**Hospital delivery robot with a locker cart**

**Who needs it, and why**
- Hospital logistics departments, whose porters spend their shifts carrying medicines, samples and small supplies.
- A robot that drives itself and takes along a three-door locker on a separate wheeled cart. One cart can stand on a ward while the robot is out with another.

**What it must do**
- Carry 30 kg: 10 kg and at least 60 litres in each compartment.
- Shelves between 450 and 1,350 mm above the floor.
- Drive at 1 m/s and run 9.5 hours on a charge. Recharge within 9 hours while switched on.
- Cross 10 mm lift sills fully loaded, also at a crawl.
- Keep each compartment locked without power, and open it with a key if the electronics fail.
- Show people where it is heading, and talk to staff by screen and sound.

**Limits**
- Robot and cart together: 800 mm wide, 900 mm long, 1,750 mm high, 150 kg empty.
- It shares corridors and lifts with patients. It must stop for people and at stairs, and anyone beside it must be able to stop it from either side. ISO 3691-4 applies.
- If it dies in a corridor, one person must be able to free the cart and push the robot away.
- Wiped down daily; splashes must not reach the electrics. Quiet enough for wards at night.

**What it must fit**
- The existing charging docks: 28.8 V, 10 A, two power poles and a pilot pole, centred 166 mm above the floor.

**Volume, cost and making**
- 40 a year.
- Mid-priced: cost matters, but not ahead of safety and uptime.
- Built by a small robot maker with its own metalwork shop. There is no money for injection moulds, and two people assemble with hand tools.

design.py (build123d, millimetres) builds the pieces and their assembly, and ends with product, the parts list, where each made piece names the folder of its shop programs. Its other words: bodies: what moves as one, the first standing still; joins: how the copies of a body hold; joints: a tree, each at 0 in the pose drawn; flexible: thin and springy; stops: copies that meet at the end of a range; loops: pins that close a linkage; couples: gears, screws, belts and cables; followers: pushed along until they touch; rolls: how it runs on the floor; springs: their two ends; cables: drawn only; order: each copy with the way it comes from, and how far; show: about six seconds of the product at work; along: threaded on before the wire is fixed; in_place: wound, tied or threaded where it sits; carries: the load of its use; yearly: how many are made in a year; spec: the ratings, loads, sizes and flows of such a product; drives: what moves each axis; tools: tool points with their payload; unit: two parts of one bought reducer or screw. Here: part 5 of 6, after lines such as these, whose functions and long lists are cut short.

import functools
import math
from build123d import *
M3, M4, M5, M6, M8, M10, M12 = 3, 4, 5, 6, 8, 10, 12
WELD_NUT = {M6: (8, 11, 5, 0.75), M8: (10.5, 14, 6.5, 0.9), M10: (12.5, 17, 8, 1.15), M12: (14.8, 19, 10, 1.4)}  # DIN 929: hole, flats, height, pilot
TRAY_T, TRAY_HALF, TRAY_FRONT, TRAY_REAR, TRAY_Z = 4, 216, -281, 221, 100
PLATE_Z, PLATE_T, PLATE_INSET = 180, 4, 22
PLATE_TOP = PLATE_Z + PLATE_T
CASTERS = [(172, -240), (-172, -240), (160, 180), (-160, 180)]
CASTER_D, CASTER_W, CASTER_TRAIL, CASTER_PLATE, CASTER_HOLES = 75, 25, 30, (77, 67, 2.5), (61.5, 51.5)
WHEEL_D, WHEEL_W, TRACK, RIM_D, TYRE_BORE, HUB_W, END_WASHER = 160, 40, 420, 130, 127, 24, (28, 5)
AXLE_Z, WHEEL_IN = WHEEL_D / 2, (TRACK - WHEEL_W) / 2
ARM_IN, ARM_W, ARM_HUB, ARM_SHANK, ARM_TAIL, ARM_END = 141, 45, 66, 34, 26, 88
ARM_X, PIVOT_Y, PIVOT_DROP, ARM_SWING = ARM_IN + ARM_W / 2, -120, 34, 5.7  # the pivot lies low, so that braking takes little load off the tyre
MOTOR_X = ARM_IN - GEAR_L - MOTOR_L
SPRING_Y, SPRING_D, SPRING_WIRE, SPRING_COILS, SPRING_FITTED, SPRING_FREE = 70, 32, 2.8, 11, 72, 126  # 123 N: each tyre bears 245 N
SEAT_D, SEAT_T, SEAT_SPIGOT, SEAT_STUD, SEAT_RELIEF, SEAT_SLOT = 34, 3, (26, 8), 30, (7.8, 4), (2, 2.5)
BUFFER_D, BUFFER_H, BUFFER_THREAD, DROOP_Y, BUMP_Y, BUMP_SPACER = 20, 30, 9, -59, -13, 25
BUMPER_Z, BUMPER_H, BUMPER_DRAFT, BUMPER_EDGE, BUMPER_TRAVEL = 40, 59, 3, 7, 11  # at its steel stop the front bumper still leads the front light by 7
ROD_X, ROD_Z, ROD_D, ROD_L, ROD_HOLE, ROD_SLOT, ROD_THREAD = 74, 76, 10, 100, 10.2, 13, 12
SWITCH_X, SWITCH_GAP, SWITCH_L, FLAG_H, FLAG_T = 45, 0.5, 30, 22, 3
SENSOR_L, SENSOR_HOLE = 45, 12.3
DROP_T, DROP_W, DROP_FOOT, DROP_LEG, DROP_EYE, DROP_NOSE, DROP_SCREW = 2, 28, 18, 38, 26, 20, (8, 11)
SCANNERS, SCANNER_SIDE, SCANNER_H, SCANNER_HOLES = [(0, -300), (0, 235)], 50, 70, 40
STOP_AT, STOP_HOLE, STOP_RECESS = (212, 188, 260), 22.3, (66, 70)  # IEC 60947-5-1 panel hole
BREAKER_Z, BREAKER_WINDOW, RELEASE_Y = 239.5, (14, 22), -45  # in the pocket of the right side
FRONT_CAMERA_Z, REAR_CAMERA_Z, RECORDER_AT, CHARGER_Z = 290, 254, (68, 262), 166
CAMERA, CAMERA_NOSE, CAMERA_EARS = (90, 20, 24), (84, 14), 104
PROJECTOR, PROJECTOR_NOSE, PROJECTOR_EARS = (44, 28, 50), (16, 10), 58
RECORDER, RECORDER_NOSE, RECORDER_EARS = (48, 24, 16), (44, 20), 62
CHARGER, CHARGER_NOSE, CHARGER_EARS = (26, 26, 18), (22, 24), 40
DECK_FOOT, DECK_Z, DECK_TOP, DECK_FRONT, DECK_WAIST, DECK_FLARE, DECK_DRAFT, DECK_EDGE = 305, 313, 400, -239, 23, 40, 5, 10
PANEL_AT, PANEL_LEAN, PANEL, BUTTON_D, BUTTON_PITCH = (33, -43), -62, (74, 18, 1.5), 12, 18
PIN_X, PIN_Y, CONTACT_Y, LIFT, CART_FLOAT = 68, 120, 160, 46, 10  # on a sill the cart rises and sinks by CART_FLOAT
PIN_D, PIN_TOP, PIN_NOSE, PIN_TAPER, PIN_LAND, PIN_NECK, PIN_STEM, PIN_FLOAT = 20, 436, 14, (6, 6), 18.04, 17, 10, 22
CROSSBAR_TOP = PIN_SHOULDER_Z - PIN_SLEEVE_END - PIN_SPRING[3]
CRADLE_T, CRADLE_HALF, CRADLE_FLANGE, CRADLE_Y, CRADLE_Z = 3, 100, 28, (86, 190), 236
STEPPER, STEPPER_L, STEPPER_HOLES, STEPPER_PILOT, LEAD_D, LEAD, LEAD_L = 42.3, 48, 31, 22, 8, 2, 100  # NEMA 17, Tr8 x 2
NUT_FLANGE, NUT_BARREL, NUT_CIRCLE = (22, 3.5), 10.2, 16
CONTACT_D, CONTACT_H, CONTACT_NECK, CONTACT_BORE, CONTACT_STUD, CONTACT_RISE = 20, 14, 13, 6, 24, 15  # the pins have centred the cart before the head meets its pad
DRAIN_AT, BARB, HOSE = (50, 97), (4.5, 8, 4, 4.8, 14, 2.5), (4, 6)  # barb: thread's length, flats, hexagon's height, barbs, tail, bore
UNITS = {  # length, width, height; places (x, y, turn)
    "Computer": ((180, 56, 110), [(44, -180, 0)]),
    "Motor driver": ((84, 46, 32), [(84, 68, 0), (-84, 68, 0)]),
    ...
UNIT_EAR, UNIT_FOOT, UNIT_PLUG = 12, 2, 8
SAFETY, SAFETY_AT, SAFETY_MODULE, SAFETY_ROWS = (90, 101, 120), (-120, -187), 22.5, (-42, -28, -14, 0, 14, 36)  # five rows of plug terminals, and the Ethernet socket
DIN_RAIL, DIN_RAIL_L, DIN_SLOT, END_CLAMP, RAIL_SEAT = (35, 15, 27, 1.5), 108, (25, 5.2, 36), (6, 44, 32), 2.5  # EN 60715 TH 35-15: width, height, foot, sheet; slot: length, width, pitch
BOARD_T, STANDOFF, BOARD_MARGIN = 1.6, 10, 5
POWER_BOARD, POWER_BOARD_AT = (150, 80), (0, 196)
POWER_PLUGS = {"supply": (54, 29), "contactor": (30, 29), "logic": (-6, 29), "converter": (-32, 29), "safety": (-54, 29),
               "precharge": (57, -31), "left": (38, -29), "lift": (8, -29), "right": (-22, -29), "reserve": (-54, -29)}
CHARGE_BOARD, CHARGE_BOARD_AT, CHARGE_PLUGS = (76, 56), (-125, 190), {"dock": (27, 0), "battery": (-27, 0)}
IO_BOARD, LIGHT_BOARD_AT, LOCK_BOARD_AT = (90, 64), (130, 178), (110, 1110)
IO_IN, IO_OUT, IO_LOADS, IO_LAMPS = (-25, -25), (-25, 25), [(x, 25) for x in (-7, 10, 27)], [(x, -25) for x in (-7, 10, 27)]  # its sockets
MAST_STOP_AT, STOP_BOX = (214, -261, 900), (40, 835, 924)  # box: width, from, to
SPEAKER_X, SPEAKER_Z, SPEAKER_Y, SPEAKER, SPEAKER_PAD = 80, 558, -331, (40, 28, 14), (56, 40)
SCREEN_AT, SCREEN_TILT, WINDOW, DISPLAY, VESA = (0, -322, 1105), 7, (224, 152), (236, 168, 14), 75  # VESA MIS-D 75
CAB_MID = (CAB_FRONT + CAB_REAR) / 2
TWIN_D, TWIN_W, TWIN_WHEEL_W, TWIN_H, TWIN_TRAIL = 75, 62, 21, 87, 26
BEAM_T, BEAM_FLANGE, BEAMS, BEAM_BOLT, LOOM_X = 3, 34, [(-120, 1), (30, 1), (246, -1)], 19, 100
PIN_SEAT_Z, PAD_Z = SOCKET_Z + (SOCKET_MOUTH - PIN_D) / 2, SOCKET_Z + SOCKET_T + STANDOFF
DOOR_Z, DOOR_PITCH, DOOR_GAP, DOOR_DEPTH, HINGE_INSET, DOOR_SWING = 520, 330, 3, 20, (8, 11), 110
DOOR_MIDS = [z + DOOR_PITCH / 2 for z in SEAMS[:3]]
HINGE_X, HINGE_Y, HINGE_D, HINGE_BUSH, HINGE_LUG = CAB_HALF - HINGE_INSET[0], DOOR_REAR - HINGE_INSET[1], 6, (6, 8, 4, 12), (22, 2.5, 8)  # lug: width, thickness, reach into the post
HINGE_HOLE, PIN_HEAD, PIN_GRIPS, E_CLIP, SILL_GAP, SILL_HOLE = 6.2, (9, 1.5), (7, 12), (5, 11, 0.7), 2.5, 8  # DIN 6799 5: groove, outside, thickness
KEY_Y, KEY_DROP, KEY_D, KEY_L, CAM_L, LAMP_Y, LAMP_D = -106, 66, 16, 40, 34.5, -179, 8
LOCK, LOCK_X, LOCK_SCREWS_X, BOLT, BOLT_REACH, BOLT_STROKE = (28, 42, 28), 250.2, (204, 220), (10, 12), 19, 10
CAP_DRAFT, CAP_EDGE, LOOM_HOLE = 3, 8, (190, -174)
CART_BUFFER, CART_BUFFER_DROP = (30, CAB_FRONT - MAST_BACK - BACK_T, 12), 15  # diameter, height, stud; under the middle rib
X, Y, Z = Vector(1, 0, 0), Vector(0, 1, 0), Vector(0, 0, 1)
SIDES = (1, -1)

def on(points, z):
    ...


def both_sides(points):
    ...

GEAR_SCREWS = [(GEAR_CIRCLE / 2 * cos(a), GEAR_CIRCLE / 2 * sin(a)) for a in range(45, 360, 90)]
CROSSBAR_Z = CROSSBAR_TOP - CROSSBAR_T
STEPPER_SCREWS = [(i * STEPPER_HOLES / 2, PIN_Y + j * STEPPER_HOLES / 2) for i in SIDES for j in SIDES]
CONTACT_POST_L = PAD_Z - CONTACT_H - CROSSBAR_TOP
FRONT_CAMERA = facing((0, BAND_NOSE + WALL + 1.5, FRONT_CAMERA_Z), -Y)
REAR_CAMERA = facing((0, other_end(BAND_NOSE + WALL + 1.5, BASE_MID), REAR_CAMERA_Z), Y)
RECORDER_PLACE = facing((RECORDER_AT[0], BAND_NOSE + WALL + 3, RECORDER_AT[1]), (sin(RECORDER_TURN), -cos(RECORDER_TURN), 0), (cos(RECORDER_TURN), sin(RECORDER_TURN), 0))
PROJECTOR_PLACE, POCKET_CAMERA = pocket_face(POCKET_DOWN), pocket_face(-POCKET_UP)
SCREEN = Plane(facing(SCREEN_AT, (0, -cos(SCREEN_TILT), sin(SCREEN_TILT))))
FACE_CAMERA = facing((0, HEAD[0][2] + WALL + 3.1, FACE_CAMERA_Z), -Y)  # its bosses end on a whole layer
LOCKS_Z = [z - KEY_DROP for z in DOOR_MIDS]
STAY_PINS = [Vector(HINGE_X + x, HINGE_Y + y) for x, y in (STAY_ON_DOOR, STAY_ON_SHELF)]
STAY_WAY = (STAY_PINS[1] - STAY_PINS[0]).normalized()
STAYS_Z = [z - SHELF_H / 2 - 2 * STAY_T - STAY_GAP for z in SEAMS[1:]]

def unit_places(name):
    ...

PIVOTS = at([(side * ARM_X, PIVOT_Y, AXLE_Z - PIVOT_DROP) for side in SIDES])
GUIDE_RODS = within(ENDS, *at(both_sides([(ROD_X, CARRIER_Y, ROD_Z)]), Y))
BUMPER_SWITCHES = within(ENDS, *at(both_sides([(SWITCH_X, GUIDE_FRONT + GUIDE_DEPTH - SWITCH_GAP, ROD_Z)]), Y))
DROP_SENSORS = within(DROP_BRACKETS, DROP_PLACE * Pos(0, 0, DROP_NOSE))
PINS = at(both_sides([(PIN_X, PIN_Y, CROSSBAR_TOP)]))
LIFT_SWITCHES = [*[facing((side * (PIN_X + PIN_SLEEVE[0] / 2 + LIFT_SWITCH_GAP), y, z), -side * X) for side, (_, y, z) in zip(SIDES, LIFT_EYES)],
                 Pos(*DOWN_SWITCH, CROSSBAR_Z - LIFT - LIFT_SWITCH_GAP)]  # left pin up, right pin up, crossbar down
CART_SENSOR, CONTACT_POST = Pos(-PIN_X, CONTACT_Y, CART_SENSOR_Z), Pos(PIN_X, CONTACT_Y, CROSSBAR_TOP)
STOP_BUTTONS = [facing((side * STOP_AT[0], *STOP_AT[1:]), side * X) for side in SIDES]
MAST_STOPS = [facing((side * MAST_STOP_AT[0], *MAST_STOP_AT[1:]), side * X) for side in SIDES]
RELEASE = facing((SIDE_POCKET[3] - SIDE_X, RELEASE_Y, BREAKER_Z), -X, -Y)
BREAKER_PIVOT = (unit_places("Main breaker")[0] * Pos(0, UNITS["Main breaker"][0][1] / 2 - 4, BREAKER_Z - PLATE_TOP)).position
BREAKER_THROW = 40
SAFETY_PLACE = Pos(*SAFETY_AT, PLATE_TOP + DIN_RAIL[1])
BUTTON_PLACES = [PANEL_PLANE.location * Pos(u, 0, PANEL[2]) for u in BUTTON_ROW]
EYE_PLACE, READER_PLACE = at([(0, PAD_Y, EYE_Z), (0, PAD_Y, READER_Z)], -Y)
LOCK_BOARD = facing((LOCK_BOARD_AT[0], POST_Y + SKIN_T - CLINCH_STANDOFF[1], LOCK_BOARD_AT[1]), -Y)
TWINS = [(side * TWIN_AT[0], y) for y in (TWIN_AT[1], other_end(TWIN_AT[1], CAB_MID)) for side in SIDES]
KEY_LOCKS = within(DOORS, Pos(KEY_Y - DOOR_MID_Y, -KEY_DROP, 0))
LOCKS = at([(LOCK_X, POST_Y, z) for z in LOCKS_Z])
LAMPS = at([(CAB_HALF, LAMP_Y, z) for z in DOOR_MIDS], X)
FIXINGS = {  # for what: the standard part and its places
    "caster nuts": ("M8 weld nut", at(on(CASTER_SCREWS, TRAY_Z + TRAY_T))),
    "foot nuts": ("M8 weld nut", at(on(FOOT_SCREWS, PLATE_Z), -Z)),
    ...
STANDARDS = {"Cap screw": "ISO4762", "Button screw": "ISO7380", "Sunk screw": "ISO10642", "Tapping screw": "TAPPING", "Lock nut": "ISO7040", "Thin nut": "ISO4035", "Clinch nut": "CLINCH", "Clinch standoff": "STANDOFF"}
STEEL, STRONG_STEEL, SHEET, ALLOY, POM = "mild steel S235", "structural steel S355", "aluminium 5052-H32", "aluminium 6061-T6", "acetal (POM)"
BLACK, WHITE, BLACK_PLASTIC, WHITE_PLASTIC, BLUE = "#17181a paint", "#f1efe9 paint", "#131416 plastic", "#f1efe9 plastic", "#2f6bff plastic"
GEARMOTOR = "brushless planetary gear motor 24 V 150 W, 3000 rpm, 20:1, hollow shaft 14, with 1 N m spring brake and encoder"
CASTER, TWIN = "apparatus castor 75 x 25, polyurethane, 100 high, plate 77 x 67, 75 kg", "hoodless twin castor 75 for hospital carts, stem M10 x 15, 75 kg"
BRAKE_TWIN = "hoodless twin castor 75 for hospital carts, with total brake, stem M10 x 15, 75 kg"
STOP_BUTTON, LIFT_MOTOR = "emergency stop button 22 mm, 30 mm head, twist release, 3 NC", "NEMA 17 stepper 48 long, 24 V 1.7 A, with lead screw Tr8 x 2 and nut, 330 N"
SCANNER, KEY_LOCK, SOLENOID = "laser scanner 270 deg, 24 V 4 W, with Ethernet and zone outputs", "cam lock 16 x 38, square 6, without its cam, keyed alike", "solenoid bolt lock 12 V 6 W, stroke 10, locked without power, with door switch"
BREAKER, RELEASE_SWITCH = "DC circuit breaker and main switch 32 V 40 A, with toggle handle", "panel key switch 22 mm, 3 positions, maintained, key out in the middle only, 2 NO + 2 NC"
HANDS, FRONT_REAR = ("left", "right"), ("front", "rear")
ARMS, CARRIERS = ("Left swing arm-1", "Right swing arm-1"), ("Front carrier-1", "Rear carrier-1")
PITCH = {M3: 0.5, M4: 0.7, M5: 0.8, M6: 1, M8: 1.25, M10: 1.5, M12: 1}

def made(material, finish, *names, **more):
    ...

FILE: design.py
def bought(name, material, finish, grams, threads=(), **more):
    return {"bought": name, "material": material, "finish": finish, "grams": grams, **({"threads": threads} if threads else {}), **more}


def threads(male, d, points, way, length, pitch=None):
    return [{"male": male, "d": d, "pitch": pitch or PITCH[d], "from": list(point), "to": list(Vector(point) + way * length)} for point in points]


def stud(d, length, pitch=None):
    return threads(True, d, [(0, 0, 0)], -Z, length, pitch)


def spacer_threads(d, length, stud_length):
    return stud(d, stud_length) + threads(False, d, [(0, 0, length)], -Z, 2 * d)


def copies(name, *numbers):
    return [f"{name}-{number}" for number in numbers]


def each(number, *names):
    return [f"{name}-{number}" for name in names]


def pair(number, *names):
    """Copies 1 and 2 for the first of a kind, 3 and 4 for the second, and so on."""
    return [f"{name}-{2 * number - k}" for name in names for k in (1, 0)]


def every(name, count):
    return copies(name, *range(1, count + 1))


def twin(n, *parts):
    """Parts of the cart's caster n; the rear two have brakes."""
    return [f"Cart caster {part}-{n}" if n < 3 else f"Brake caster {part}-{n - 2}" for part in parts]


def wall_ribs(n):
    return copies("Wall rib", *range(5 * n - 4, 5 * n + 1))


def fixings(use, share=None, of=2):
    """The copies that fasten it, with their places; or one share of them."""
    name, places = FIXINGS[use]
    first = sum(len(FIXINGS[other][1]) for other in list(FIXINGS)[:list(FIXINGS).index(use)] if FIXINGS[other][0] == name)
    return {f"{name}-{first + k + 1}": place for k, place in enumerate(places) if share in (None, k * of // len(places) + 1)}


def joined(how, host, others):
    return [[other, host, how] for other in others]


def put(what, way=Z, travel=60):
    return {"put": [what] if isinstance(what, str) else what, "from": list(way), "travel": travel}


def fasten(use, share=None, of=2, travel=22):
    """One step for each way that these screws or nuts go in."""
    ways = {}
    for name, place in fixings(use, share, of).items():
        ways.setdefault(tuple(round(v, 5) for v in Plane(place).z_dir), []).append(name)
    return [put(names, way, travel) for way, names in ways.items()]


def group(name, steps, way=Z, travel=200):
    return [{"group": name, "steps": steps}, put("@" + name, way, travel)]


def joint(name, kind, base, moves, point, axis, span=None, **more):
    return {"name": name, "type": kind, "on": base, "moves": moves, "at": list(point), "axis": list(axis), **({"range": list(span)} if span else {}), **more}


def spring(copy, place, length, first, second):
    return {"copy": copy, "from": [first, list(place.position)], "to": [second, list((place * Pos(0, 0, length)).position)]}


def back_of(place):
    return -Plane(place).z_dir


def drive_steps(n, out):
    return [
        *group(f"drive {n}", [
            put(ARMS[n - 1]), put(f"Pivot bush-{2 * n - 1}", out, 20), put(f"Pivot bush-{2 * n}", -out, 20),
            put(each(2 * n, "Bearing inner ring", "Bearing outer ring"), -out), put(f"Bearing spacer-{n}", -out), put(each(2 * n - 1, "Bearing inner ring", "Bearing outer ring"), -out),
            put(f"Bearing circlip-{n}", -out, 20), put(f"Shaft seal-{n}", out, 20),
            *group(f"axle {n}", [put(f"Axle-{n}"), put(f"Gearhead key-{n}", Z * out.X, 10)], -out, 100), put(f"Seal sleeve-{n}", out),
            put(each(n, "Gearhead", "Gearhead output", "Drive motor", "Motor rotor", "Motor brake", "Motor encoder"), -out), *fasten("gearheads", n, travel=60),
            put(f"Wheel key-{n}", Z * out.X, 10), *group(f"wheel {n}", [put(f"Wheel hub-{n}"), put(f"Tyre-{n}", out)], out, 50),
            put(f"End washer-{n}", out, 30), *fasten("wheels", n, travel=40), put(f"Spring seat-{n}", Z, 30)]),
        put(f"Pivot pin-{n}", out, 70), put(f"Pivot circlip-{n}", -out, 10), put(f"Suspension spring-{n}", Z, 20)]


def bumper_steps(n, out):
    return [
        *group(f"bumper slide {n}", [
            put(f"Bumper guide-{n}"), *fasten("guide nuts", n), *fasten("switch nuts", n), put(f"Bumper stop-{n}", out, 15), *fasten("bumper stops", n),
            put(pair(n, "Bumper switch"), -out, 35), *fasten("bumper switches", n), put(pair(n, "Guide rod"), -out, 120), put(pair(n, "Bumper spring"), out),
            put(CARRIERS[n - 1], out, 20), *fasten("bumper rods", n), put(f"Switch flag-{n}", -out, 20), *fasten("switch flags", n)], -Z),
        *fasten("bumper guides", n)]

def drop_sensor_steps(n, back):
    before, behind_bracket = fixings("drop sensors", n, len(DROP_SENSORS))
    return [put(f"Drop sensor-{n}", -back, 30), put(before, -back, 24), {"put": [behind_bracket], "path": [list(back * (SENSOR_L - DROP_NOSE + 8)), [0, 0, -PLATE_Z]]}]


def lit_corner(name, lens, inward):
    return group(name, [put(f"{name}-1"), put(f"Corner lens-{lens}", inward, 30), put(f"Corner LED strip-{lens}", inward, 30)])


def stop_button_steps(n, out):
    return [put(each(n, "Stop button", "Stop button head"), out, 50), put(f"Stop button nut-{n}", -out, 20), put(f"Stop button contacts-{n}", -out, 20)]


def rib_steps(n, inward):
    """The ribs of one wall; the two at its ends have their nuts already."""
    ribs = wall_ribs(n)
    return [put(ribs[1:4], inward, 70), *[step for k, name in zip((2 * n - 1, 2 * n), ribs[::4]) for step in group(f"end rib {k}", [put(name), *fasten("rib nuts", k, 4)], inward, 70)]]


def door_steps(n):
    """The door is offered up with the cart's pins drawn back. They are pushed home and clipped with the door open"""
    pins = {f"Short pin-{2 * n + 2}": Z, ("Short pin-1", "Long pin-1", "Long pin-2")[n - 1]: Z, **({"Short pin-2": -Z} if n == 3 else {})}
    steps, hang = group(f"door {n}", [
        put(f"Door-{n}"), put(f"Door plate-{n}", -X, 30), put(f"Hinge bush-{2 * n - 1}", Z, 10), put(f"Hinge bush-{2 * n}", -Z, 10), put(f"Door pull-{n}", X, 30), put(f"Pull clamp-{n}", -X, 30), *fasten("pulls", n, 3),
        put(each(n, "Key barrel", "Key plug"), X, 40), put(f"Key barrel nut-{n}", -X, 40), put(f"Key cam-{n}", -X, 10), put(f"Cam washer-{n}", -X, 10), *fasten("key cams", n, 3),
        put(f"Stay angle-{n}", -X, 30), put(f"Door stay-{n}", -X, 30), put(f"Short pin-{2 * n + 1}", -Z, 15), put(f"E-clip-{2 * n + 1}", -Y, 12)], X, 320)
    aside = {f"Lock bolt-{n}": [0, -BOLT_STROKE, 0], **{name: list(way * 16) for name, way in pins.items()}}
    return [{"put": [f"Short pin-{2 * n + 2}"], "path": [[0, 0, 12], [-40, 0, 0], [0, 0, -80], [200, 0, 0]]}, *[put(name, way, 20) for name, way in list(pins.items())[1:]],
            steps, {**hang, "aside": aside}, put(f"E-clip-{2 * n + 2}", -Y, 12)]


STEM_NUTS = list(zip(fixings("stem nuts"), (1, 2, 4, 3)))  # each with its caster seat
SHELVES = [*every("Shelf", 3), "Ceiling-1"]
CART_FRAME = [*every("Side tube", 2), *every("End tube", 2), *every("Corner cap", 4), *every("Cart leg", 4), *every("Side rail", 2), *every("Caster seat", 4), *every("Cross beam", 3)]
CART = [*CART_FRAME, *every("Cart caster stem", 2), *every("Brake caster stem", 2), *SHELVES, *every("Sill", 2), *every("Hinge lug", 4), *every("Guide bar", 2), *every("Stay plate", 3), *every("Cap block", 4), *every("Door gasket", 6), *every("Solenoid lock", 3), *every("Door lamp", 3),
        *every("Socket cone", 2), *copies("Board standoff", 13, 14), *every("Door stop", 3), *every("Wall rib", 10), *every("Cart buffer", 2),
        *each(1, "Socket plate", "Contact pad", "Hinge bar", "Cabinet base", "Cabinet top", "Liner", "Back panel", "Front wall", "Rear wall", "Top cap"), "Output board-2", *copies("Grommet", 2, 3, 4),
        *every("Long pin", 2), *copies("Short pin", 1, 2, 4, 6, 8), *copies("E-clip", 1, 2, 4, 6, 8, 9, 10),
        *[name for use in ("stem nuts", "socket plate", "socket nuts", "contact pad", "guide bars", "guide bar nuts", "base nuts", "cabinet", "post nuts", "back nuts", "rib nuts", "wall ribs", "buffers", "front post", "hinge bar",
                           "cabinet back", "board standoffs", "lock board", "locks", "lamps", "top cap") for name in fixings(use)]]


def cable(d, finish, *way, body="frame", start=None):
    """A cable with bends of three diameters' radius or more; start names the body that carries its first leg."""
    points = [Vector(point) for point in way]
    legs = [b - a for a, b in zip(points, points[1:])]
    marks = [(points[0], legs[0])]
    for k, (before, after) in enumerate(zip(legs, legs[1:]), 1):
        reach = min(4 * d, before.length * (0.48 if k > 1 else 0.96), after.length * (0.48 if k < len(legs) - 1 else 0.96))
        marks += [(points[k] - before.normalized() * reach, before), (points[k] + after.normalized() * reach, after)]
    marks.append((points[-1], legs[-1]))
    return {"d": d, "finish": finish + " rubber", "through": [[start if start and k < 2 else body, [round(v, 2) for v in point], [round(v, 3) for v in leg.normalized()]] for k, (point, leg) in enumerate(marks)]}


def plug(name, along, rise, across=0, copy=0):
    """Out of a unit's plug and up to a height."""
    point = (unit_places(name)[copy] * Pos(along, across, UNITS[name][0][2] + UNIT_PLUG)).position
    return [point, (point.X, point.Y, rise)]


def socket(place, u, v, rise):
    return [(place * Pos(u, v, BOARD_T + h)).position for h in (0, rise)]


def power(name, rise):
    return socket(Pos(*POWER_BOARD_AT, PLATE_TOP + STANDOFF), *POWER_PLUGS[name], rise - PLATE_TOP - STANDOFF - BOARD_T)


def lights(where, rise, shift=0):
    return socket(Pos(*LIGHT_BOARD_AT, PLATE_TOP + STANDOFF), where[0] + shift, where[1], rise - PLATE_TOP - STANDOFF - BOARD_T)


def tail(place, depth, length):
    """Out of the back of a unit."""
    return [(place * Pos(0, 0, -depth - more)).position for more in (0, length)]


def charge(name, rise):
    return socket(Pos(*CHARGE_BOARD_AT, PLATE_TOP + STANDOFF), *CHARGE_PLUGS[name], rise - PLATE_TOP - STANDOFF - BOARD_T)


def computer(x, rise):
    return plug("Computer", x - UNITS["Computer"][1][0][0], rise)


def terminal(column, row, rise):
    """From a height down into one of the safety controller's plugs."""
    point = (SAFETY_PLACE * Pos((column - 1.5) * SAFETY_MODULE, SAFETY_ROWS[row], SAFETY[2] - RAIL_SEAT + UNIT_PLUG)).position
    return [(point.X, point.Y, rise), point]


def right_lane(column, row, y, low):
    """Up at y, and forward along the battery's right side to a plug of the safety controller."""
    x, z = 8 * column - 168, 362 - 6 * row
    end = terminal(column, row, z)
    return [*([(x, y, low)] if low else []), (x, y, z), (x, -138, z), (end[0][0], -147, z), *end]


def from_front(k, x, y):
    """Up through the front hole, and between computer and safety controller."""
    z, end = 258 + 7 * k, terminal(3, 4 - k, 338)
    return [(x, y, z), (-61, y, z), (-61, end[0][1], z), (-61, end[0][1], 338), *end]


def from_rear(k, x, y):
    """Up through the rear hole."""
    z, (column, row) = 286 + 7 * k, (1, k) if k < 4 else (0, 2)
    return [(x, y, z), (-120, 232, z), (-144, 190, z), (-144, 180 - 14 * k, z), *right_lane(column, row, 160 - 14 * k, z)]


def to_computer(k):
    """Lane k under the deck plate, over the battery's lead."""
    x, y = -148 - 7 * k, -150 - 7 * k
    return [(x, y, 383), (40, y, 383), *computer(84 - 10 * k, 383)[::-1]]


def mast_way(x, z, *end):
    return [(x, -260, z), (x, -260, Vector(end[-1]).Z - 30), *end[::-1]]


def up_mast(x, *end):
    return [*computer(x, 332), *mast_way(x, 332, *end)]


def mast_stop(side, y):
    """From the gap beside an upright up to the contacts of the mast's stop button."""
    return [(side * 155, y, 845), (side * 172, y, 868), (side * 172, y, MAST_STOP_AT[2] - 19)]


def to_lights(k, where, shift):
    """Lane k along the left side."""
    x, z = 156 + 6 * (k % 3), 347 - 7 * (k // 3)
    return [(x + 6, -222, z), (x, -170, z), (x, 110, z), *lights(where, z, shift)[::-1]]


def from_release(z, x):
    """Out of the back of the release switch."""
    return [(RELEASE.position.X + 47, RELEASE_Y, z), (x, RELEASE_Y, z)]


CABLES = [
    cable(8, "red", (-124, -109, 374), (-205, -109, 374), *plug("Main breaker", -12, 345)[::-1]),
    cable(8, "red", *plug("Main breaker", 12, 330), (-190, 110, 330), (-178, 190, 330), (-130, 222, 330), *power("supply", 330)[::-1]),
    cable(8, "red", *plug("Contactor", 10, 286), (114, 120, 286), (114, 200, 286), *power("contactor", 286)[::-1]),
    cable(6, "red", (0, 285, CHARGER_Z + CHARGER[1] / 2), (0, 285, 200), (-8, 244, 232), (-70, 240, 232), *charge("dock", 232)[::-1]),
    cable(6, "red", *charge("battery", 228), (-176, 150, 228), (-206, 110, 228), (-206, 80, 312), (-204, 10, 312), *plug("Main breaker", -20, 280)[::-1]),
    cable(5, "red", *power("converter", 310), (20, 238, 310), (150, 232, 310), (180, 170, 300), (172, 20, 300), *plug("Converter", 48, 300)[::-1]),
    cable(4, "red", *power("safety", 262), (-110, 204, 262), *right_lane(2, 3, 150, 262)),
    cable(5, "red", *power("left", 226), (30, 130, 226), (24, 84, 207), (42, 84, 207)),
    cable(5, "red", *power("right", 218), (-26, 130, 212), (-26, 84, 200), (-42, 84, 200)),
    cable(4, "red", *power("lift", 227), (-30, 160, 227), (-52, 156, 227), *plug("Lift driver", 21, 227, 3)[::-1]),
    cable(3, "red", *power("logic", 224), (-40, 184, 224), (-60, 156, 224), *plug("Lift driver", 14, 224, 3)[::-1]),
    cable(3, "red", *plug("Lift driver", 7, 230, -3), *plug("Motor driver", 15, 235, 3, 1)[::-1]),
    cable(3, "red", *plug("Motor driver", 15, 288, -3, 1), (40, 65, 288), *plug("Motor driver", 2, 288, 3)[::-1]),
    cable(4, "red", *power("reserve", 222), (-100, 148, 222), (-165, 112, 222), (-165, -90, 222), (-182, -90, 222)),
    cable(4, "red", *plug("Reserve battery", 28, 280), (-174, -50, 280), (-174, 140, 280), (-180, 156, 270), (-180, STOP_AT[1] - 15, 270)),
    cable(4, "red", (-180, STOP_AT[1] + 15, 250), (-180, 228, 250), (-120, 240, 254), (-40, 232, 276), (150, 228, 276), (180, 228, 266), (180, STOP_AT[1] + 15, 266)),
    cable(4, "red", (180, STOP_AT[1] - 15, 266), (180, 100, 266), (150, 46, 308), (-174, 46, 308), (-174, -16, 308), (-203, RELEASE_Y, 308), (-203, RELEASE_Y, BREAKER_Z + 19)),
    cable(4, "red", *from_release(232, -174), (-174, 104, 232), (-112, 112, 230), *plug("Lift driver", -12, 230, -3)[::-1]),
    cable(4, "red", *from_release(240, -170), (-170, 50, 240), *plug("Motor driver", -35, 240, 0, 1)[::-1]),
    cable(4, "red", *from_release(248, -166), (-166, 43, 248), (80, 43, 248), *plug("Motor driver", 26, 248, -3)[::-1]),
    cable(5, "orange", *plug("Converter", -50, 320), (160, -172, 320), *computer(124, 320)[::-1]),
    cable(4, "orange", *plug("Converter", 20, 266), (168, -30, 266), (164, 40, 226), (156, 116, 226), *lights(IO_IN, 226, 2)[::-1]),
    cable(4, "orange", *plug("Converter", 32, 274), (160, -10, 274), (152, 44, 239), (136, 92, 230), *plug("Motion controller", 14, 230, -3)[::-1]),
    cable(4, "orange", *plug("Converter", -30, 292), (172, -150, 292), (150, -226, 300), (96, -226, 316), (96, -262, 328), (96, -262, 1060), (20, -270, 1102), (-8, -270, 1102), (-8, -301, 1102)),
    cable(4, "orange", *plug("Converter", -40, 284), (166, -150, 284), (144, -220, 286), (88, -220, 286), *mast_way(88, 286, *tail(PROJECTOR_PLACE * Pos(14, 0), PROJECTOR[2], 18))),
    *[wire for n, (hand, side) in enumerate(zip(HANDS, SIDES)) for wire in (
        cable(6, "black", (side * 58, 45, AXLE_Z), (side * 58, 88, AXLE_Z), (side * 46, 88, 135), (side * 11, 68, 135), (side * 11, 68, 256), *plug("Motor driver", -side * 30, 256, 0, n)[::-1], start=f"{hand} arm"),
        cable(4, "black", (side * 30, 34, AXLE_Z), (side * 30, 66, AXLE_Z), (side * 30, 66, 125), (side * 12, 58, 150), (side * 12, 58, 264), *plug("Motor driver", -side * 18, 264, -3, n)[::-1], start=f"{hand} arm"),
        cable(4, "grey", (side * 10, 30, AXLE_Z), (side * 10, 72, AXLE_Z), (side * 10, 72, 112), (side * 5, 51, 140), (side * 5, 51, 272), *plug("Motor driver", -side * 8, 272, -3, n)[::-1], start=f"{hand} arm"))],
    cable(4, "black", *plug("Lift driver", 19, 228, -3), (-STEPPER / 2, PIN_Y + 1, 228)),
    cable(4, "violet", *computer(112, 356), (148, -160, 356), (148, 86, 356), (148, 86, 232), *plug("Motion controller", 21, 232, -3)[::-1]),
    cable(4, "violet", *plug("Motion controller", 0, 229, -3), (110, 98, 234), *plug("Motor driver", 10, 240)[::-1]),
    cable(4, "violet", *plug("Motor driver", 20, 282), (60, 63, 282), (-50, 63, 282), *plug("Motor driver", -2, 282, 3, 1)[::-1]),
    cable(4, "violet", *plug("Motor driver", -10, 240, 0, 1), (-118, 88, 234), *plug("Lift driver", 0, 229, -3)[::-1]),
    cable(4, "violet", *plug("Motion controller", 8, 228, 3), *lights(IO_IN, 228, -3)[::-1]),
    cable(4, "yellow", *plug("Motor driver", -24, 293, 3, 1), *right_lane(1, 4, 71, 293)),
    cable(4, "yellow", *plug("Motor driver", 33, 312), (92, 58, 312), *right_lane(2, 4, 58, 312)),
    cable(4, "yellow", *plug("Contactor", -10, 362), (150, 50, 362), *right_lane(2, 0, 50, None)),
    cable(4, "yellow", *power("precharge", 216), (40, 200, 226), (-80, 200, 244), (-110, 196, 270), *right_lane(2, 2, 164, 270)),
    cable(4, "yellow", (0, -275, 152), (0, -253, 152), *from_front(0, 0, -253)),
    *[cable(3, "yellow", *tail(BUMPER_SWITCHES[k], SWITCH_L, 13), (side * 4, -226, ROD_Z), (side * 4, -226, 125), (side * 5, -243, 150), *from_front(2 - k, side * 5, -243)) for k, side in enumerate(SIDES)],
    *[cable(3, "yellow", *tail(DROP_SENSORS[k], SENSOR_L, 14), (side * 100, -244, 160), (side * 9, -255, 160), *from_front(3 + k, side * 9, -255)) for k, side in enumerate(SIDES)],
    cable(4, "yellow", (-25, 252, 156), (-62, 251, 156), *from_rear(0, -62, 251)),
    *[cable(3, "yellow", *tail(BUMPER_SWITCHES[2 + k], SWITCH_L, 13), (-side * 4, 186, ROD_Z), (-side * 4, 186, 150 + 5 * k), (-66, 196, 150 + 5 * k), (-66, 259 - 5 * k, 150 + 5 * k), *from_rear(1 + k, -66, 259 - 5 * k)) for k, side in enumerate(SIDES)],
    cable(3, "yellow", *tail(DROP_SENSORS[2], SENSOR_L, 14), (60, 196, 164), (-50, 200, 164), (-56, 251, 166), *from_rear(4, -56, 251)),
    cable(3, "yellow", *tail(DROP_SENSORS[3], SENSOR_L, 14), (-80, 204, 164), (-80, 262, 150), (-61, 262, 150), *from_rear(3, -61, 262)),
    cable(4, "yellow", *tail(STOP_BUTTONS[0], 47, 16), (146, 220, 270), (-90, 214, 278), *right_lane(2, 1, 178, 278)),
    cable(4, "yellow", (-170, STOP_AT[1] - 15, 250), (-170, 140, 250), *right_lane(0, 3, 96, 250)),
    cable(4, "yellow", from_release(255, 0)[0], *right_lane(0, 4, RELEASE_Y, 255)),
    cable(3, "yellow", *terminal(0, 1, 340)[::-1], (-168, -230, 340), (-155, -249, 340), *mast_stop(-1, -249)),
    cable(4, "red", *plug("Reserve battery", -22, 300), (-171, -150, 300), (-171, -230, 300), (-155, -255, 300), *mast_stop(-1, -255)),
    cable(4, "yellow", *mast_stop(1, -268)[::-1], (154, -292, 826), (-154, -292, 826), *mast_stop(-1, -268)),  # all three contacts, from one button to the other
    cable(3, "yellow", *tail(BUTTON_PLACES[0], 16, 14), (250, -280, 352), (178, -272, 330), (178, -214, 330), (178, -214, 372), (-130, -222, 372), *terminal(0, 0, 372)),
    cable(3, "grey", *tail(LIFT_SWITCHES[0], SWITCH_L, 12), (125, 196, 340), (-58, 204, 340), (-58, 204, 232), (-68, 178, 226), *plug("Lift driver", 0, 224, 3)[::-1]),
    cable(3, "grey", *tail(LIFT_SWITCHES[1], SWITCH_L, 12), (-125, PIN_Y + 7, 229), *plug("Lift driver", -14, 229, 3)[::-1]),
    cable(3, "grey", *tail(LIFT_SWITCHES[2], SWITCH_L, 12), (-80, 148, 205), (-117, 148, 205), (-117, 124, 226), *plug("Lift driver", -21, 226)[::-1]),
    cable(4, "grey", *tail(CART_SENSOR, SENSOR_L, 20), (-PIN_X, 206, 333), (-PIN_X, 206, 230), *plug("Lift driver", 7, 230, 3)[::-1]),
    cable(4, "white", (0, -275, 166), (0, -261, 166), (0, -261, 322), *computer(0, 322)[::-1]),
    cable(4, "white", (-25, 254, 166), (-55, 258, 166), (-55, 258, 200), (-55, 258, 340), (-64, 250, 383), (-155, 212, 383), *to_computer(1)),
    cable(4, "white", *terminal(3, 5, 346)[::-1], *computer(-39, 346)[::-1]),
    cable(4, "black", *tail(FRONT_CAMERA, CAMERA[2] - 5, 30), (42, -240, 290), (42, -228, 320), *computer(42, 320)[::-1]),
    cable(4, "black", *tail(RECORDER_PLACE, RECORDER[2] - 5, 90), (62, -228, 320), *computer(62, 320)[::-1]),
    cable(4, "black", *tail(REAR_CAMERA, CAMERA[2] - 5, 22), (0, 250, 383), (0, 205, 383), (-148, 205, 383), *to_computer(0)),
    cable(4, "black", *up_mast(-12, *tail(POCKET_CAMERA, CAMERA[2] - 5, 28))),
    cable(5, "black", *up_mast(12, *tail(PROJECTOR_PLACE, PROJECTOR[2] - 5, 24))),
    cable(4, "black", *up_mast(-22, *tail(EYE_PLACE, 16, 26))),
    cable(4, "black", *up_mast(22, *tail(READER_PLACE, 9, 30))),
    cable(4, "black", *up_mast(-32, *tail(FACE_CAMERA, CAMERA[2] - 5, 34))),
    cable(5, "black", *up_mast(32, *tail(SCREEN.location * Pos(6, 0), DISPLAY[2] + 7, 24))),
    cable(4, "black", (134, -192, 230), (164, -192, 230), *plug("Amplifier", 12, 230)[::-1]),
    *[cable(4, "black", *plug("Amplifier", -5 - 5 * side, z), (162, -230, z), (side * 54, -214, z), *mast_way(side * 54, z, *[(side * SPEAKER_X, SPEAKER_Y + 4 + SPEAKER[2] + more, SPEAKER_Z) for more in (0, 24)]))
      for side, z in zip(SIDES, (310, 303))],
    *[cable(3, "grey", *tail(place, 16, 14), (250, -256 - 6 * k, 333 + 6 * k), (190, -256 - 6 * k, 312 + 5 * k), (162 + 6 * k, -240, 312 + 5 * k), *to_lights(3 + k, IO_LAMPS[k], 0)[1:]) for k, place in enumerate(BUTTON_PLACES[:0:-1])],
    cable(4, "blue", (162, -315, 328), (162, -290, 328), (158, -228, 326), *to_lights(0, IO_LOADS[0], -2)[1:]),
    cable(4, "blue", (235, 150, 308), (150, 176, 316), *lights(IO_LOADS[0], 316, 3)[::-1]),
    cable(4, "blue", (247, -255, 188), (205, -255, 190), (205, -250, 312), *to_lights(1, IO_LOADS[1], -2)),
    cable(4, "blue", (-247, -255, 188), (-205, -255, 190), (-200, -270, 218), (-160, -288, 218), (170, -288, 218), (198, -270, 240), (198, -240, 300), *to_lights(2, IO_LOADS[1], 3)),
    cable(4, "blue", (236.5, 255.5, 188), (218, 240, 190), (200, 244, 216), (165, 235, 226), *lights(IO_LOADS[2], 226, 3)[::-1]),
    cable(4, "blue", (-236.5, 255.5, 188), (-218, 240, 190), (-200, 246, 216), (-110, 248, 243), (120, 246, 243), *lights(IO_LOADS[2], 243, -2)[::-1]),
    cable(4, "violet", (PIN_X, CONTACT_Y, CROSSBAR_TOP + CONTACT_POST_L - CONTACT_STUD), (PIN_X, CONTACT_Y, CROSSBAR_Z - 8), (PIN_X, CONTACT_Y, 220), (128, 163, 220), (136, 190, 220),
          *lights(IO_OUT, 220)[::-1], start="contact"),  # its loop over the light board takes up the contact post's stroke
    cable(4, "violet", (PIN_X, CONTACT_Y, PAD_Z + 10), (PIN_X, CONTACT_Y, 473), (LOOM_X, 100, 473), (LOOM_X, -150, 473), (*LOOM_HOLE, 473), (*LOOM_HOLE, 540), (170, -174, 600), (170, -174, 1044), (85, -190, 1052),
          *socket(LOCK_BOARD, *IO_IN, 30)[::-1], body="cart"),
    *[cable(4, "black", *socket(LOCK_BOARD, *IO_LOADS[k], 44 - 6 * k), (188 - 6 * k, -182, (1135, 1120, 1150)[k]), (188 - 6 * k, -182, z), (215, -170, z), (LOCK_X - LOCK[0] / 2, -170, z), body="cart") for k, z in enumerate(LOCKS_Z)],
    *[cable(4, "green", *socket(LOCK_BOARD, *IO_LAMPS[k], 44 - 6 * k), (211 - 6 * k, 6 * k - 204, 1085), (211 - 6 * k, 4 * k - 185, (1055, 1055, 1115)[k]), (211 - 6 * k, 4 * k - 185, z), *tail(LAMPS[k], 18, 20)[::-1], body="cart") for k, z in enumerate(DOOR_MIDS)],
]

product = {
    "name": "Hospital delivery robot with locker cart",
    "yearly": 40,
    "pieces": {
        **made(STEEL, BLACK, "Chassis tray", "Tail weight", "Bulkhead", "Pivot bracket", "Bumper guide", "Sensor bracket", "Stop bracket", "Chassis plate", "Battery tray", "Battery strap", "Side tube", "End tube", "Corner cap", "Cart leg", "Side rail", "Caster seat", "Cross beam"),
        **made(STEEL, "zinc steel", "Lift cradle", "Crossbar", "Pin sleeve", "Socket plate", "Socket cone", "Key cam", "Switch flag", "Door stay"),
        **made(STEEL, WHITE, "Hinge bar"),
        **made(STRONG_STEEL, WHITE, "Hinge lug"),
        **made("steel C45", "blackened steel", "Axle", "Bearing spacer", "Seal sleeve", "Pivot pin"),
        **made("steel C45", "zinc steel", "End washer"),
        **made("steel C45", "zinc steel", "Spring seat", threads=threads(True, M10, [(0, 0, -SEAT_RELIEF[1])], -Z, SEAT_STUD - SEAT_RELIEF[1])),
        **made("stainless steel 304", "stainless steel", "Coupling pin"),
        **made("spring steel", "spring steel", "Suspension spring", "Bumper spring", "Pin spring", "Contact spring"),
        **made(ALLOY, "aluminium", "Left swing arm", "Right swing arm", threads=threads(False, M10, [(SPRING_Y, -ARM_TAIL / 2, ARM_W / 2)], Y, ARM_TAIL)),
        **made(ALLOY, "aluminium", "Wheel hub", "Post", "Mast foot", "Left upright", "Right upright"),
        **made(SHEET, "aluminium", "Deck plate", "Display plate", "Pull clamp", "Front carrier", "Rear carrier", "Wall rib"),
        **made(SHEET, BLACK, "Skirt"),
        **made(SHEET, WHITE, "Mast back", "Cabinet base", "Cabinet top", "Liner", "Shelf", "Ceiling", "Sill", "Door stop", "Back panel", "Front wall", "Rear wall", "Door", "Door plate", "Stay angle", "Stay plate"),
        **made(POM, WHITE_PLASTIC, "Pin bush"),
        **made(POM, BLACK_PLASTIC, "Contact post", "Guide bar"),
        **made("ABS", BLACK_PLASTIC, "Front bumper", "Rear bumper"),
        **made("PETG", BLACK_PLASTIC, "Front cover", "Rear cover", "Left front corner", "Right front corner", "Left rear corner", "Right rear corner", "Side cover", "Switch cover", "Face bezel", "Face back"),
        **made("PA12", WHITE, "Left shoulder", "Right shoulder", "Shoulder lip", "Sensor pocket"),
        **made("ABS", WHITE_PLASTIC, "Deck", "Mast shell", "Speaker rib", "Camera rib", "Top cap", "Cap block"),
        **made("PETG", "#e6c21a plastic", "Left stop box", "Right stop box"),
        **made("PA12", "#b4b6b8 paint", "Door pull"),
        **made("resin", BLUE, "Corner lens"),
        **made("acrylic", BLUE, "Deck light", "Front light"),
        **made("acrylic", BLACK_PLASTIC, "Button panel"),
        **made("acrylic", "#d8dadc plastic", "Mast window"),
        **made("foam", "black rubber", "Battery pad", "Door gasket", "Slot gasket"),
        **made("rubber", "black rubber", "Bush gasket"),
        **made("FR4", "green", "Power board", "Charge board", "Output board"),
        "Caster plate": bought(CASTER, "zinc steel", "zinc steel", 153),
        "Caster fork": bought(CASTER, "zinc steel", "zinc steel", 194),
        "Caster wheel": bought(CASTER, "rubber", "dark grey rubber", 87),
        "Cart caster stem": bought(TWIN, "zinc steel", "zinc steel", 35, threads(True, M10, [(0, 0, 0)], Z, 15)),
        "Cart caster body": bought(TWIN, "PA6", BLACK_PLASTIC, 67),
        "Cart caster wheels": bought(TWIN, "PA6", BLACK_PLASTIC, 150),
        "Brake caster stem": bought(BRAKE_TWIN, "zinc steel", "zinc steel", 35, threads(True, M10, [(0, 0, 0)], Z, 15)),
        "Brake caster body": bought(BRAKE_TWIN, "PA6", BLACK_PLASTIC, 80),
        "Brake caster wheels": bought(BRAKE_TWIN, "PA6", BLACK_PLASTIC, 150),
        "Gearhead": bought(GEARMOTOR, "steel", "blackened steel", 620, threads(False, M5, on(GEAR_SCREWS, ARM_IN), -Z, 13)),
        "Gearhead output": bought(GEARMOTOR, "steel", "bright steel", 300),
        "Drive motor": bought(GEARMOTOR, "steel", BLACK, 800),
        "Motor rotor": bought(GEARMOTOR, "steel", "bright steel", 400),
        "Motor brake": bought(GEARMOTOR, "steel", "zinc steel", 380),
        "Motor encoder": bought(GEARMOTOR, "PA6", BLACK_PLASTIC, 30),
        "Bearing inner ring": {"bought": "BEARING 6004"},
        "Bearing outer ring": {"bought": "BEARING 6004"},
        "Bearing circlip": bought("bore circlip DIN 472 42 x 1.75, groove 44.5 x 1.85", "spring steel", "blackened spring steel", 5.4, flexible=True),
        "Pivot circlip": bought("shaft circlip DIN 471 12 x 1, groove 11.5 x 1.1", "spring steel", "blackened spring steel", 0.5, flexible=True),
        "Pin circlip": bought("shaft circlip DIN 471 10 x 1, groove 9.6 x 1.1", "spring steel", "blackened spring steel", 0.3, flexible=True),
        "Shaft seal": bought("rotary shaft seal 25 x 35 x 7, type A, nbr", "rubber", "black rubber", 7),
        "Wheel key": bought("parallel key DIN6885 A 6 x 6 x 20, steel C45", "steel C45", "bright steel", 5.3),
        "Gearhead key": bought("parallel key DIN6885 A 5 x 5 x 20, steel C45", "steel C45", "bright steel", 3.7),
        "Tyre": bought("press-on tyre 160 x 40 for a rim of 130, soft non-marking polyurethane, 75 Shore A", "rubber", "dark grey rubber", 340),
        "Grommet": bought("rubber grommet for a hole of 16 in sheet of 3, bore 11", "rubber", "black rubber", 1.5),
        "Chassis grommet": bought("rubber grommet for a hole of 24 in sheet of 4, bore 18", "rubber", "black rubber", 2.5),
        "Loom grommet": bought("rubber grommet for a hole of 40 in sheet of 4, bore 32", "rubber", "black rubber", 5),
        "Post seal": bought("rubber grommet for a hole of 26 in sheet of 4, with a wiping lip for a rod of 20", "rubber", "black rubber", 2.5),
        **{name: bought(f"pin with head and groove for DIN 6799 5, 6 x {grip} grip, stainless", "stainless steel 304", "stainless steel", grams) for name, grip, grams in zip(("Short pin", "Long pin"), PIN_GRIPS, (2.9, 4))},
        "E-clip": {"bought": "DIN6799 5", "flexible": True},
        "Pivot bush": bought("flanged plain bush 12 x 14 x 15, flange 20, plastic", "PA6", "dark grey plastic", 1.1),
        "Hinge bush": bought("flanged composite bush 6 x 8 x 4, flange 12", "steel", "zinc steel", 1.1),
        "Wiper ring": bought("wiper ring 20 x 24 x 3, nbr", "rubber", "black rubber", 0.5),
        "Rubber stop": bought("rubber bump stop 20 x 30, tapped M6", "rubber", "black rubber", 16, threads(False, M6, [(0, 0, 0)], Z, BUFFER_THREAD)),
        "Cart buffer": bought("cellular polyurethane buffer 30 x 25 on a steel plate, stud M6 x 12, 250 N at 10 mm", "foam", "#e9e3cf rubber", 17, stud(M6, CART_BUFFER[2])),
        "Bonded seal": bought("bonded seal M12, 12.7 x 18 x 1.5, nitrile", "zinc steel", "zinc steel", 1.1),
        "Drain barb": bought("hose barb fitting M5, hose 4 mm, straight, brass", "brass", "brass", 3.4, stud(M5, BARB[0])),
        **{f"{hand.title()} drain hose": bought("silicone hose 4 x 6, 400 long", "silicone", "#d8dadc rubber", 7, tube=HOSE[1]) for hand in HANDS},
        "DIN rail": bought("top hat rail EN 60715 TH 35-15, slotted, 108 long, steel", "steel", "zinc steel", 72),
        "End clamp": bought("snap-on end clamp for a rail TH 35, 6 wide", "PA6", "grey plastic", 6),
        "Stop spacer": bought("male-female hexagon standoff M6 x 25 + 8, 10 across flats, steel", "steel", "zinc steel", 16, spacer_threads(M6, BUMP_SPACER, 8)),
        "Bumper stop": bought("male-female hexagon standoff M5 x 30 + 10, 8 across flats, steel", "steel", "zinc steel", 13, stud(M5, 10)),
        "Board standoff": bought("male-female hexagon standoff M3 x 10 + 6, 5.5 across flats, brass", "brass", "brass", 2, spacer_threads(M3, STANDOFF, 6)),
        "Guide rod": bought("linear shaft 10 x 100, hardened and chromed, both ends tapped M6", "steel", "chrome", 57, threads(False, M6, [(0, 0, 0)], Z, ROD_THREAD) + threads(False, M6, [(0, 0, ROD_L)], -Z, ROD_THREAD)),
        "Bumper switch": bought("short inductive proximity switch M12 x 1, flush, range 2, 24 V, fail-safe", "brass", "nickel", 18, stud(M12, SWITCH_L - 4)),
        "Lift switch": bought("short inductive proximity switch M12 x 1, flush, range 2, 24 V", "brass", "nickel", 18, stud(M12, SWITCH_L - 4)),
        "Drop sensor": bought("time-of-flight distance sensor M12 x 1, range 1000, 24 V", "brass", "nickel", 25, stud(M12, SENSOR_L - 4)),
        "Cart sensor": bought("optical distance sensor M12 x 1, range 150, 24 V", "brass", "nickel", 25, stud(M12, SENSOR_L - 4)),
        "Laser scanner": bought(SCANNER, "PC", BLACK_PLASTIC, 150, threads(False, M4, both_sides([(SCANNER_HOLES / 2, 0, 0)]), -Z, 8)),
        "Scanner cap": bought(SCANNER, "PC", "#e8701a plastic", 10),
        "Battery": bought("lithium iron phosphate battery 25.6 V 60 Ah with battery management, thermistor and 40 A fuse", "ABS", "#2b5fa8 plastic", 13000),
        "Reserve battery": bought("buffer battery module 24 V 0.8 Ah with its charger and 3 A fuse", "ABS", "grey plastic", 220),
        "Amplifier": bought("USB audio amplifier 5 V, 2 x 2 W", "aluminium", BLACK, 30),
        "Computer": bought("passively cooled computer 12 V 35 W with wireless LAN and 3 Ethernet ports", "aluminium", "dark grey paint", 1400),
        "Motor driver": bought("brushless servo driver 24 V, 10 A, 20 A peak, with separate logic supply, safe torque off, brake output, brake release input, encoder output and CAN", "aluminium", "aluminium", 190),
        "Motion controller": bought("motion controller module 5 V 2 W with inertial sensor and 2 isolated CAN ports", "aluminium", BLACK, 60),
        "Lift driver": bought("stepper driver 24 V 2 A with CAN, separate logic supply, 4 sensor inputs, second supply and jog input", "aluminium", BLACK, 60),
        "Safety controller": bought("modular safety controller for a rail TH 35, 24 V 6 W, 36 inputs, 2 encoder inputs, 4 safe outputs, Ethernet", "PC", "#e6c21a plastic", 550),
        "Main breaker": bought(BREAKER, "PA6", "light grey plastic", 120),
        "Breaker handle": bought(BREAKER, "PA6", BLACK_PLASTIC, 2),
        "Release switch": bought(RELEASE_SWITCH, "PA6", BLACK_PLASTIC, 12, stud(22, 13, 1.5)),
        "Release plug": bought(RELEASE_SWITCH, "zinc", "chrome", 15),
        "Release switch nut": bought(RELEASE_SWITCH, "PA6", "grey plastic", 4, threads(False, 22, [(0, 0, -2)], -Z, 6, 1.5)),
        "Release switch contacts": bought(RELEASE_SWITCH, "PA6", "grey plastic", 40),
        "Contactor": bought("DC contactor 40 A, coil 24 V, with guided contacts", "PA6", "grey plastic", 130),
        "Converter": bought("DC-DC converter 24 V to 12 V 10 A and 5 V 5 A", "aluminium", "aluminium", 300),
        "Corner LED strip": bought("LED strip 12 V 1 W, blue", "PVC", "white plastic", 3),
        "Front LED strip": bought("LED strip 12 V 3 W, blue", "PVC", "white plastic", 12),
        "Deck LED strip": bought("LED strip 12 V 6 W, blue", "PVC", "white plastic", 30),
        "Stop button": bought(STOP_BUTTON, "PA6", BLACK_PLASTIC, 14, stud(22, 13, 1.5)),
        "Stop button head": bought(STOP_BUTTON, "PA6", "red plastic", 9),
        "Stop button nut": bought(STOP_BUTTON, "PA6", "grey plastic", 4, threads(False, 22, [(0, 0, -2)], -Z, 6, 1.5)),
        "Stop button contacts": bought(STOP_BUTTON, "PA6", "grey plastic", 38),
        "Push button": bought("piezo push button 12 mm, momentary, lit 12 V", "stainless steel 304", "stainless steel", 10, stud(BUTTON_D, 16)),
        "Depth camera": bought("stereo depth camera, USB 5 V 2 W", "aluminium", "#08090b plastic", 70),
        "Drive recorder": bought("drive recorder camera, USB 5 V 1.5 W", "ABS", "#08090b plastic", 35),
        "Eye camera": bought("wide-angle camera module, USB 5 V 1 W", "ABS", "#08090b plastic", 35),
        "Floor projector": bought("LED projector module 12 V 8 W", "aluminium", "#9a9da0 paint", 110),
        "Card reader": bought("NFC card reader module, USB 5 V 0.5 W", "ABS", BLACK_PLASTIC, 20),
        "Speaker": bought("oval speaker 40 x 28, 8 ohm 2 W, with adhesive gasket", "steel", BLACK, 20),
        "Touch display": bought("touch display 10.1 inch, 12 V 7 W, VESA 75", "glass", "#05070c plastic", 620, threads(False, M4, [(i * VESA / 2, j * VESA / 2, -DISPLAY[2]) for i in SIDES for j in SIDES], Z, 8)),
        "Charging contact": bought("charging contact block, 2 poles and a pilot pole, 30 V 15 A", "copper", "nickel", 40),
        "Lift motor": bought(LIFT_MOTOR, "steel", BLACK, 350, threads(False, M3, [(x, y - PIN_Y, 0) for x, y in STEPPER_SCREWS], -Z, 6)),
        "Lift screw": bought(LIFT_MOTOR, "stainless steel 304", "stainless steel", 35, threads(True, LEAD_D, [(0, 0, 3)], Z, LEAD_L - 3, LEAD)),
        "Lift nut": bought(LIFT_MOTOR, "brass", "brass", 14, threads(False, LEAD_D, [(0, 0, -10)], Z, 10 + NUT_FLANGE[1], LEAD)),
        "Contact head": bought("contact block with 4 sprung pins, 12 V 3 A, barrel M12 x 1", "copper", "brass", 18, stud(M12, CONTACT_STUD)),
        "Contact pad": bought("flanged contact pad with 4 rings, 12 V 3 A", "copper", "brass", 12),
        "Key barrel": bought(KEY_LOCK, "zinc", "chrome", 18, stud(KEY_D, KEY_L - 3, 1)),
        "Key plug": bought(KEY_LOCK, "zinc", "chrome", 16, threads(False, M3, [(0, 0, -KEY_L - 2)], Z, 7)),
        "Cam washer": bought("large or penny washer ISO7093 M3, 9 x 0.8, zinc steel", "zinc steel", "zinc steel", 0.35),
        "Key barrel nut": bought(KEY_LOCK, "zinc steel", "zinc steel", 2, threads(False, KEY_D, [(0, 0, 0)], Z, 2.5, 1)),
        "Solenoid lock": bought(SOLENOID, "zinc steel", "zinc steel", 130, threads(False, M4, [(x - LOCK_X, 0, 0) for x in LOCK_SCREWS_X], -Y, 5)),
        "Lock bolt": bought(SOLENOID, "steel", "chrome", 22),
        "Door lamp": bought("panel indicator lamp 8 mm, LED, 12 V DC, green", "PC", "#2ee07a plastic", 4, stud(LAMP_D, 18, 0.75)),
        **{name: {"bought": f"{STANDARDS[' '.join(name.split()[:2])]} {name.split()[-1]}", "finish": "blackened steel" if "screw" in name else "zinc steel"} for name, _ in FIXINGS.values() if name[-1].isdigit()},
        **{f"M{d} weld nut": bought(f"hexagon weld nut DIN 929 M{d} x {PITCH[d]}", "steel", BLACK, grams, threads(False, d, [(0, 0, -WELD_NUT[d][3])], Z, WELD_NUT[d][2])) for d, grams in ((M6, 2.8), (M8, 5.5), (M10, 9.6), (M12, 13.7))},
        "Sensor nut": bought("sensor lock nut M12 x 1, 17 across flats, 4 high", "brass", "nickel", 4, threads(False, M12, [(0, 0, 0)], Z, 4)),
        "Button nut": bought("switch nut M12 x 1, 14 across flats, 2 high", "brass", "nickel", 1, threads(False, M12, [(0, 0, 0)], Z, 2)),
    },

    "bodies": {
        "frame": ["Chassis tray-1"],
        **{f"{hand} arm": [ARMS[n - 1], *each(n, "Bearing circlip", "Shaft seal", "Gearhead", "Drive motor", "Motor brake", "Motor encoder", "Spring seat"), *pair(n, "Bearing outer ring", "Pivot bush"), *fixings("gearheads", n)]
           for n, hand in enumerate(HANDS, 1)},
        **{f"{hand} wheel": [*each(n, "Axle", "Bearing spacer", "Seal sleeve", "Wheel key", "Gearhead key", "Wheel hub", "Tyre", "End washer", "Gearhead output"), *pair(n, "Bearing inner ring"), *fixings("wheels", n)]
           for n, hand in enumerate(HANDS, 1)},
        **{f"{hand} rotor": [f"Motor rotor-{n}"] for n, hand in enumerate(HANDS, 1)},
        **{f"{hand} pin": each(n, "Coupling pin", "Pin sleeve", "Pin circlip") for n, hand in enumerate(HANDS, 1)},
        **{f"{hand} stop head": [f"Stop button head-{n}"] for n, hand in enumerate(HANDS, 1)},
        **{f"{hand} mast stop head": [f"Stop button head-{n}"] for n, hand in enumerate(HANDS, 3)},
        **{f"{end} bumper": [f"{end.title()} bumper-1", CARRIERS[n - 1], f"Switch flag-{n}", *pair(n, "Guide rod"), *fixings("bumper rods", n), *fixings("switch flags", n)] for n, end in enumerate(FRONT_REAR, 1)},
        **{f"caster fork {n}": [f"Caster fork-{n}"] for n in range(1, 5)},
        **{f"caster wheel {n}": [f"Caster wheel-{n}"] for n in range(1, 5)},
        "crossbar": [*each(1, "Crossbar", "Lift nut"), *fixings("lift nut")],
        "contact": [*each(1, "Contact post", "Contact head"), "Pin circlip-3"],
        "lift screw": ["Lift screw-1"],
        "breaker handle": ["Breaker handle-1"],
        "release plug": ["Release plug-1"],
        "cart": CART,
        **{f"cart caster {n}": twin(n, "body") for n in range(1, 5)},
        **{f"cart wheel {n}": twin(n, "wheels") for n in range(1, 5)},
        **{f"door {n}": [*each(n, "Door", "Door plate", "Door pull", "Pull clamp", "Key barrel", "Key barrel nut", "Stay angle"), *each(2 * n + 1, "Short pin", "E-clip"), *pair(n, "Hinge bush"), *fixings("pulls", n, 3)] for n in (1, 2, 3)},
        **{f"stay {n}": [f"Door stay-{n}"] for n in (1, 2, 3)},
        **{f"key plug {n}": [*each(n, "Key plug", "Key cam", "Cam washer"), *fixings("key cams", n, 3)] for n in (1, 2, 3)},
        **{f"bolt {n}": [f"Lock bolt-{n}"] for n in (1, 2, 3)},
    },
    "joins": [
        *joined("weld", "Chassis tray-1", [*every("Bulkhead", 2), *every("Pivot bracket", 2), *fixings("caster nuts"), *fixings("weight nuts")]),
        *joined("weld", "Chassis plate-1", [*fixings("foot nuts"), *fixings("strap nuts"), *fixings("seat nuts")]), *joined("press", "Lift cradle-1", fixings("cradle nuts")),
        *[[nut, f"Caster seat-{n}", "weld"] for nut, n in STEM_NUTS],
        *joined("weld", "Mast foot-1", ["Left upright-1", "Right upright-1"]),
        *joined("weld", "Socket plate-1", every("Socket cone", 2)), *joined("snap", "DIN rail-1", ["Safety controller-1", *every("End clamp", 2)]),
        *[join for n, hand in enumerate(HANDS, 1) for join in ([f"Pin sleeve-{n}", f"Coupling pin-{n}", "press"], [f"{hand.title()} drain hose-1", f"Drain barb-{n}", "press"])],
        *[join for n in (1, 2) for join in (
            *joined("press", ARMS[n - 1], [*pair(n, "Pivot bush"), f"Shaft seal-{n}"]), [f"Tyre-{n}", f"Wheel hub-{n}", "press"],
            *joined("weld", f"Bulkhead-{n}", fixings("bulkhead nuts", n)), *joined("weld", f"Bumper guide-{n}", [*fixings("guide nuts", n), *fixings("switch nuts", n)]), [f"Wiper ring-{n}", f"Pin bush-{n}", "snap"],
            *joined("weld", f"Side tube-{n}", [*every("End tube", 2), *every("Cross beam", 3), *pair(n, "Corner cap", "Cart leg")]),
            *joined("weld", f"Side rail-{n}", [*pair(n, "Cart leg"), *copies("Caster seat", n, 5 - n)]))],
        ["Front bumper-1", CARRIERS[0], "glue"], ["Rear bumper-1", CARRIERS[1], "glue"], ["Battery pad-1", "Battery strap-1", "glue"], *joined("glue", "Deck plate-1", every("Slot gasket", 2)),
        *[join for n, name in enumerate(("Left front", "Right front", "Right rear", "Left rear"), 1) for join in joined("glue", f"Corner lens-{n}", [f"{name} corner-1", f"Corner LED strip-{n}"])],
        *joined("glue", "Front light-1", ["Front cover-1", "Front LED strip-1"]), *joined("glue", "Deck light-1", ["Deck-1", "Deck LED strip-1"]),
        *joined("glue", "Mast shell-1", each(1, "Speaker rib", "Camera rib", "Sensor pocket", "Shoulder lip")), *joined("glue", "Speaker rib-1", every("Speaker", 2)), ["Mast window-1", "Mast back-1", "glue"],
        *joined("weld", "Liner-1", ["Cabinet base-1", "Cabinet top-1", *SHELVES, *every("Door stop", 3)]), *joined("weld", "Cabinet base-1", ["Sill-1", "Back panel-1"]), *joined("weld", "Cabinet top-1", ["Sill-2", "Back panel-1"]),
        *joined("press", "Cabinet base-1", fixings("base nuts")), *joined("press", "Back panel-1", fixings("back nuts")), *joined("press", "Liner-1", fixings("board standoffs")),
        *joined("press", "Front wall-1", fixings("post nuts")), *joined("glue", "Top cap-1", every("Cap block", 4)),
        *joined("weld", "Hinge bar-1", every("Hinge lug", 4)), *joined("glue", "Front wall-1", wall_ribs(1)), *joined("glue", "Rear wall-1", wall_ribs(2)),
        *[join for n, rib in enumerate(wall_ribs(1)[::4] + wall_ribs(2)[::4], 1) for join in joined("press", rib, fixings("rib nuts", n, 4))],
        *[join for n in (1, 2, 3) for join in (*joined("press", f"Door-{n}", pair(n, "Hinge bush")), *joined("glue", f"Door-{n}", each(n, "Door plate", "Stay angle")), [f"Stay plate-{n}", SHELVES[n], "weld"],
                                                  [f"Door gasket-{2 * n - 1}", SHELVES[n], "glue"], [f"Door gasket-{2 * n}", SHELVES[n - 1], "glue"])],
    ],
    "joints": [
        *[item for n, (hand, side) in enumerate(zip(HANDS, SIDES)) for item in (
            joint(f"{hand} suspension", "hinge", "frame", f"{hand} arm", PIVOTS[n].position, X, (-ARM_SWING, ARM_SWING)),
            joint(f"{hand} wheel", "hinge", f"{hand} arm", f"{hand} wheel", (side * TRACK / 2, 0, AXLE_Z), X),
            joint(f"{hand} rotor", "hinge", f"{hand} arm", f"{hand} rotor", (side * MOTOR_X, 0, AXLE_Z), X),
            joint(f"{hand} stop", "slide", "frame", f"{hand} stop head", STOP_BUTTONS[n].position, -side * X, (0, 5)),
            joint(f"{hand} mast stop", "slide", "frame", f"{hand} mast stop head", MAST_STOPS[n].position, -side * X, (0, 5)))],
        *[item for n, (x, y) in enumerate(CASTERS, 1) for item in (
            joint(f"caster swivel {n}", "hinge", "frame", f"caster fork {n}", (x, y, TRAY_Z), Z),
            joint(f"caster wheel {n}", "hinge", f"caster fork {n}", f"caster wheel {n}", (x, y + CASTER_TRAIL, CASTER_D / 2), X))],
        # Pushed at one end, a bumper also swings by 1.6 degrees on its rods
        *[joint(f"{end} bumper", "slide", "frame", f"{end} bumper", GUIDE_RODS[2 * n].position, way * Y, (0, BUMPER_TRAVEL)) for n, (end, way) in enumerate(zip(FRONT_REAR, SIDES))],
        joint("coupling", "slide", "frame", "crossbar", (0, PIN_Y, CROSSBAR_TOP), Z, (-LIFT, 0)),
        joint("lift screw", "hinge", "frame", "lift screw", (0, PIN_Y, CRADLE_Z), Z),
        *[joint(f"{hand} pin", "slide", "crossbar", f"{hand} pin", place.position, Z, (-PIN_FLOAT, CART_FLOAT)) for hand, place in zip(HANDS, PINS)],
        joint("contact", "slide", "crossbar", "contact", CONTACT_POST.position, Z, (-CART_FLOAT, CONTACT_RISE)),
        joint("main breaker", "hinge", "frame", "breaker handle", BREAKER_PIVOT, -Y, (0, BREAKER_THROW)),
        joint("release", "hinge", "frame", "release plug", RELEASE.position, X, (-45, 45)),  # brakes open, run, pins down
        # The cart stands on its own casters: coupled, it floats by CART_FLOAT on the pins, and free, it rolls any way
        joint("cart", "slide", "frame", "cart", (0, CAB_MID, DECK_TOP), Y, (0, 600), comes_out=True, after={"coupling": -LIFT}),
        *[item for n, (x, y) in enumerate(TWINS, 1) for item in (
            joint(f"cart swivel {n}", "hinge", "cart", f"cart caster {n}", (x, y, TWIN_H), Z),
            joint(f"cart wheel {n}", "hinge", f"cart caster {n}", f"cart wheel {n}", (x, y + TWIN_TRAIL, TWIN_D / 2), X))],
        *[item for n, z in enumerate(DOOR_MIDS, 1) for item in (
            joint(f"lock {n}", "slide", "cart", f"bolt {n}", LOCKS[n - 1].position, -Y, (0, BOLT_STROKE)),
            # A quarter turn of the key frees the door as well as the bolt does
            joint(f"door {n}", "hinge", "cart", f"door {n}", (HINGE_X, HINGE_Y, z), Z, (0, DOOR_SWING), after={f"lock {n}": BOLT_STROKE}, holds_by="hand"),
            joint(f"stay {n}", "hinge", f"door {n}", f"stay {n}", STAY_PINS[0] + Z * STAYS_Z[n - 1], Z),
            joint(f"key {n}", "hinge", f"door {n}", f"key plug {n}", KEY_LOCKS[n - 1].position, X, (0, 90)))],
    ],
    "loops": [{"between": [f"stay {n}", "cart"], "type": "slot", "at": list(STAY_PINS[1] + Z * z), "axis": list(Z), "along": list(STAY_WAY)} for n, z in enumerate(STAYS_Z, 1)],
